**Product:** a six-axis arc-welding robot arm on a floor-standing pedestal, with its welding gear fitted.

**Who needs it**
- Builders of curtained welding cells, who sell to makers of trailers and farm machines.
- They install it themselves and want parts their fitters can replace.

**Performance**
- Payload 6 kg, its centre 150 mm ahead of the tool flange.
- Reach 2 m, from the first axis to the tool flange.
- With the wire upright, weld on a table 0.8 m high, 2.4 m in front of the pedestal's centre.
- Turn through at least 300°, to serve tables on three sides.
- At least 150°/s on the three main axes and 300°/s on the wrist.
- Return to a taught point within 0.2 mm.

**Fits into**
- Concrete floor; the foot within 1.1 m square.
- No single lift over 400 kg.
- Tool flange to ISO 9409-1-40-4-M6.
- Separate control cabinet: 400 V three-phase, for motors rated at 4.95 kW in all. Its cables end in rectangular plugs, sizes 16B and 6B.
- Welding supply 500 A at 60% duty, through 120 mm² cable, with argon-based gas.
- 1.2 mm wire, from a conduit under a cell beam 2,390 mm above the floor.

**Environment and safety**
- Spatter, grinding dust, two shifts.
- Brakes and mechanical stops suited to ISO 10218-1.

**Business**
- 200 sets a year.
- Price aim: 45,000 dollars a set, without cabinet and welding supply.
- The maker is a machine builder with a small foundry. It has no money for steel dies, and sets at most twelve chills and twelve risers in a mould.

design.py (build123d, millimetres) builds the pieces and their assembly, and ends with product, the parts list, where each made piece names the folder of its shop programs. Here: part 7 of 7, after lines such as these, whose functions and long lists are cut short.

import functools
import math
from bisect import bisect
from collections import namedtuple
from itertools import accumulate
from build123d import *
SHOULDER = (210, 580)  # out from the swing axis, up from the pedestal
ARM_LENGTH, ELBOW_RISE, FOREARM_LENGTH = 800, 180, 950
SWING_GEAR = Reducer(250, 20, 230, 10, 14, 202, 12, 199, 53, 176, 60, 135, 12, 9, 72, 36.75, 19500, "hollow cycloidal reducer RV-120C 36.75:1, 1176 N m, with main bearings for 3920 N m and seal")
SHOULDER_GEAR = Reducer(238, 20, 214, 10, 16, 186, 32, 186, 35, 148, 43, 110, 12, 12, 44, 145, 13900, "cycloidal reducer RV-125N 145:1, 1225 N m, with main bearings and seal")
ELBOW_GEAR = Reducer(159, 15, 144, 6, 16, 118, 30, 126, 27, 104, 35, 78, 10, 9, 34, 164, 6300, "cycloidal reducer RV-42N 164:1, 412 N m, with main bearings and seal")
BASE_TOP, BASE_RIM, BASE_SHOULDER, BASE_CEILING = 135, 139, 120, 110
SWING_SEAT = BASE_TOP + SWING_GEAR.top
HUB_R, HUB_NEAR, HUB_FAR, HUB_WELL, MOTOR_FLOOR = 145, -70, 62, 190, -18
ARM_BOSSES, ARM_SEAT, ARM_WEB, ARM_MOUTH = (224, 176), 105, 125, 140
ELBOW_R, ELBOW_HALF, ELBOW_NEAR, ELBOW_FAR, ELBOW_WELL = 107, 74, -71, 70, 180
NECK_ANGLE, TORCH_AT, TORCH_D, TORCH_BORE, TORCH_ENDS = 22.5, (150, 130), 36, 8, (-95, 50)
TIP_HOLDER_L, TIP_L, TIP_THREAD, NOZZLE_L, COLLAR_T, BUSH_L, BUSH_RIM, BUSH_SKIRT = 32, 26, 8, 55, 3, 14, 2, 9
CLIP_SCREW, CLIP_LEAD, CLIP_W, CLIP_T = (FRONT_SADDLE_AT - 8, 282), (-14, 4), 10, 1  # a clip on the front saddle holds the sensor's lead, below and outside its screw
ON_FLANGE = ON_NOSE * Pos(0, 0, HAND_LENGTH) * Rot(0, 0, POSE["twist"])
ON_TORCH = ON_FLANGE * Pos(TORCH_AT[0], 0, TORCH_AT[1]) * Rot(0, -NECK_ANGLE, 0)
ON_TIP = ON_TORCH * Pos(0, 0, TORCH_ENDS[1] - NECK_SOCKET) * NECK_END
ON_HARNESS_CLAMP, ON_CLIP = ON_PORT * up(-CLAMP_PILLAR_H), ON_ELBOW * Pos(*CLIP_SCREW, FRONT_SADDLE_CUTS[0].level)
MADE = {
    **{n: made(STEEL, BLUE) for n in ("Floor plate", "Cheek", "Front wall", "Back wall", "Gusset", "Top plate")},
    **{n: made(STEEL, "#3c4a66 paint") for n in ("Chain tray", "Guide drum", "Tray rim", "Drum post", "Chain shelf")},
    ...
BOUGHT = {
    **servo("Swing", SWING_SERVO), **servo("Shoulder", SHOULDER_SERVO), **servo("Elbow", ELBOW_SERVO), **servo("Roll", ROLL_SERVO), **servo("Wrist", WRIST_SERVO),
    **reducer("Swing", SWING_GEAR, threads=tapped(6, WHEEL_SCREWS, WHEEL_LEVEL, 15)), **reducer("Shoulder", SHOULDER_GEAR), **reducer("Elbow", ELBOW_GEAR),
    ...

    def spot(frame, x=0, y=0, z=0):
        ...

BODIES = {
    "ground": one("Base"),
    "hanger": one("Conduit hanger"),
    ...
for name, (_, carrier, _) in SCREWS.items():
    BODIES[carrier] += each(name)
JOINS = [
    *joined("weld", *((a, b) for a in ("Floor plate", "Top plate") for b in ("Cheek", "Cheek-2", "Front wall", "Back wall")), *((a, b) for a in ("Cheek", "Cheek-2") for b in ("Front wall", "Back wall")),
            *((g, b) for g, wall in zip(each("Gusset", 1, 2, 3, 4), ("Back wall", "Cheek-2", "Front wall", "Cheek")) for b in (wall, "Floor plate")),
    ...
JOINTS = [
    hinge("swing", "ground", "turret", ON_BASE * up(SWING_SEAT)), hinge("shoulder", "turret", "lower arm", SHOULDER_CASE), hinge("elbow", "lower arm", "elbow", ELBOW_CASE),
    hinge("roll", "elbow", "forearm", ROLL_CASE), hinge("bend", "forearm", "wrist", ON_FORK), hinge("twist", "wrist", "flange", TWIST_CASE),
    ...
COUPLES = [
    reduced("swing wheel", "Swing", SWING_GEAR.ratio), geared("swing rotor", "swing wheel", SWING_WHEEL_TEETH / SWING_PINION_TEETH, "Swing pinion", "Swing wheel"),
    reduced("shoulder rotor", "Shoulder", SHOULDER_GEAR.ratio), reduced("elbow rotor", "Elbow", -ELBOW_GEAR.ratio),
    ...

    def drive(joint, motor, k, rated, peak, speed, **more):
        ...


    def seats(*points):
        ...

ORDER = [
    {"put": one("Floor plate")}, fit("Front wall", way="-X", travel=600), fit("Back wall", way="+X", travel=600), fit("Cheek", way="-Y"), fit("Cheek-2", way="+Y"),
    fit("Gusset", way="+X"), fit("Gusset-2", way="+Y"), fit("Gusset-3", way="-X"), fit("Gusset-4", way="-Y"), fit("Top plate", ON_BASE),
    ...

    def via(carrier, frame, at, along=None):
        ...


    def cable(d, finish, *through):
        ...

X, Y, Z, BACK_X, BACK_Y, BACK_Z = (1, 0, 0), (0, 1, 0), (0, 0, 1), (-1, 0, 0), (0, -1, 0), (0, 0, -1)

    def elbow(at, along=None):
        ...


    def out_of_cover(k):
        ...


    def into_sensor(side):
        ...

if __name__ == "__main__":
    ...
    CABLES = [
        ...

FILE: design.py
        cable(6, "#7a5238 plastic", *out_of_cover(2), *map(elbow, ((16, 198, -108), (75, 211, -92), (155, 236, -76), (225, 251, -62), (318, 260, -53))),
              *(via("elbow", ON_CLIP, (s * CLIP_W, CLIP_LEAD[0], -CLIP_LEAD[1]), X) for s in (-1, 1)),
              *map(elbow, ((510, 264, -58), (600, 278, -52), (706, 302, -40), (774, 360, -30), (760, 425, -22), (684, 456, -14), (566, 450, 0), (530, 392, 14), (548, 335, 24), (592, 316, 28), (604, 362, 18), (566, 396, 40),
                           (545, 355, 70), (640, 292, 100), (775, 240, 172), (880, 160, 188))), into_sensor(3.5)),
    ]

    product = {
        "name": "Six-axis arc-welding robot arm on a leaning pedestal",
        "yearly": 200,
        "pieces": {**{name: {"folder": name.lower().replace(" ", "_"), **piece} for name, piece in MADE.items()}, **BOUGHT},
        "bodies": BODIES,
        "joins": JOINS,
        "joints": JOINTS,
        "couples": COUPLES,
        # The motor's torque through its gearing at 60 to 85%; the controller holds the peaks to what reducers and stops bear. The welding supply, not the robot's controller, runs the wire feed.
        "drives": [drive("swing", "Swing", 1, 760, 1700, 165), drive("shoulder", "Shoulder", 1, 1100, 3000, 165), drive("elbow", "Elbow", 1, 334, 1000, 175), drive("roll", "Roll", 1, 37, 98, 350),
                   drive("bend", "Wrist", 1, 20, 43, 340, **{"with": "roll"}), drive("twist", "Wrist", 2, 12, 34, 520, **{"with": "bend"})],
        "tools": [{"on": "Tool flange-1", "at": spot(ON_FLANGE), "payload_kg": 6}],
        "cables": CABLES,
        "order": ORDER,
        "show": [{"move": {"shoulder": 25, "elbow": 15, "bend": 145}, "seconds": 1.5}, {"move": {"swing": -35, "shoulder": 5, "elbow": 5, "roll": 50, "bend": 20, "twist": 40}, "seconds": 1.5},
                 {"move": {"swing": -15, "shoulder": 0, "elbow": 0, "roll": 15, "bend": 5, "twist": 15, "wire feed": 400}, "seconds": 1.2, "steady": True},
                 {"move": {"swing": 0, "shoulder": 0, "elbow": 0, "roll": 0, "bend": 0, "twist": 0, "wire feed": 1000}, "seconds": 1.8, "steady": True}],
        "stands": False,
        "mounted": ["Floor plate-1", "Conduit balancer-1", "Wire coupling-1"],
        "tolerances": {  # the reducers' seats
            "Base": seats((SWING_GEAR.out / 2, 0, BASE_TOP + 2)),
            "Turret": seats((SWING_GEAR.spigot / 2, SWING_SEAT + 4, 0), (SHOULDER[0] + SHOULDER_GEAR.spigot / 2, SHOULDER[1], HUB_FAR - 12)),
            "Lower arm": seats((SHOULDER_GEAR.out / 2, 0, ARM_SEAT - 2), (ARM_LENGTH + ELBOW_GEAR.out / 2, 0, ARM_SEAT - 2)),
            "Elbow housing": seats((ELBOW_GEAR.spigot / 2, 0, ELBOW_FAR - 12))},
        "spec": {"grams": 670000,
                 "volts": 400, "watts": 4950, "flows": [{"of": "argon", "bar": 0.1, "in": spot(ON_TORCH, z=TORCH_ENDS[0] + 5), "out": spot(ON_TIP, 6, 0, TIP_HOLDER_L + TIP_L - 3), "bore": 1.5}]},
    }
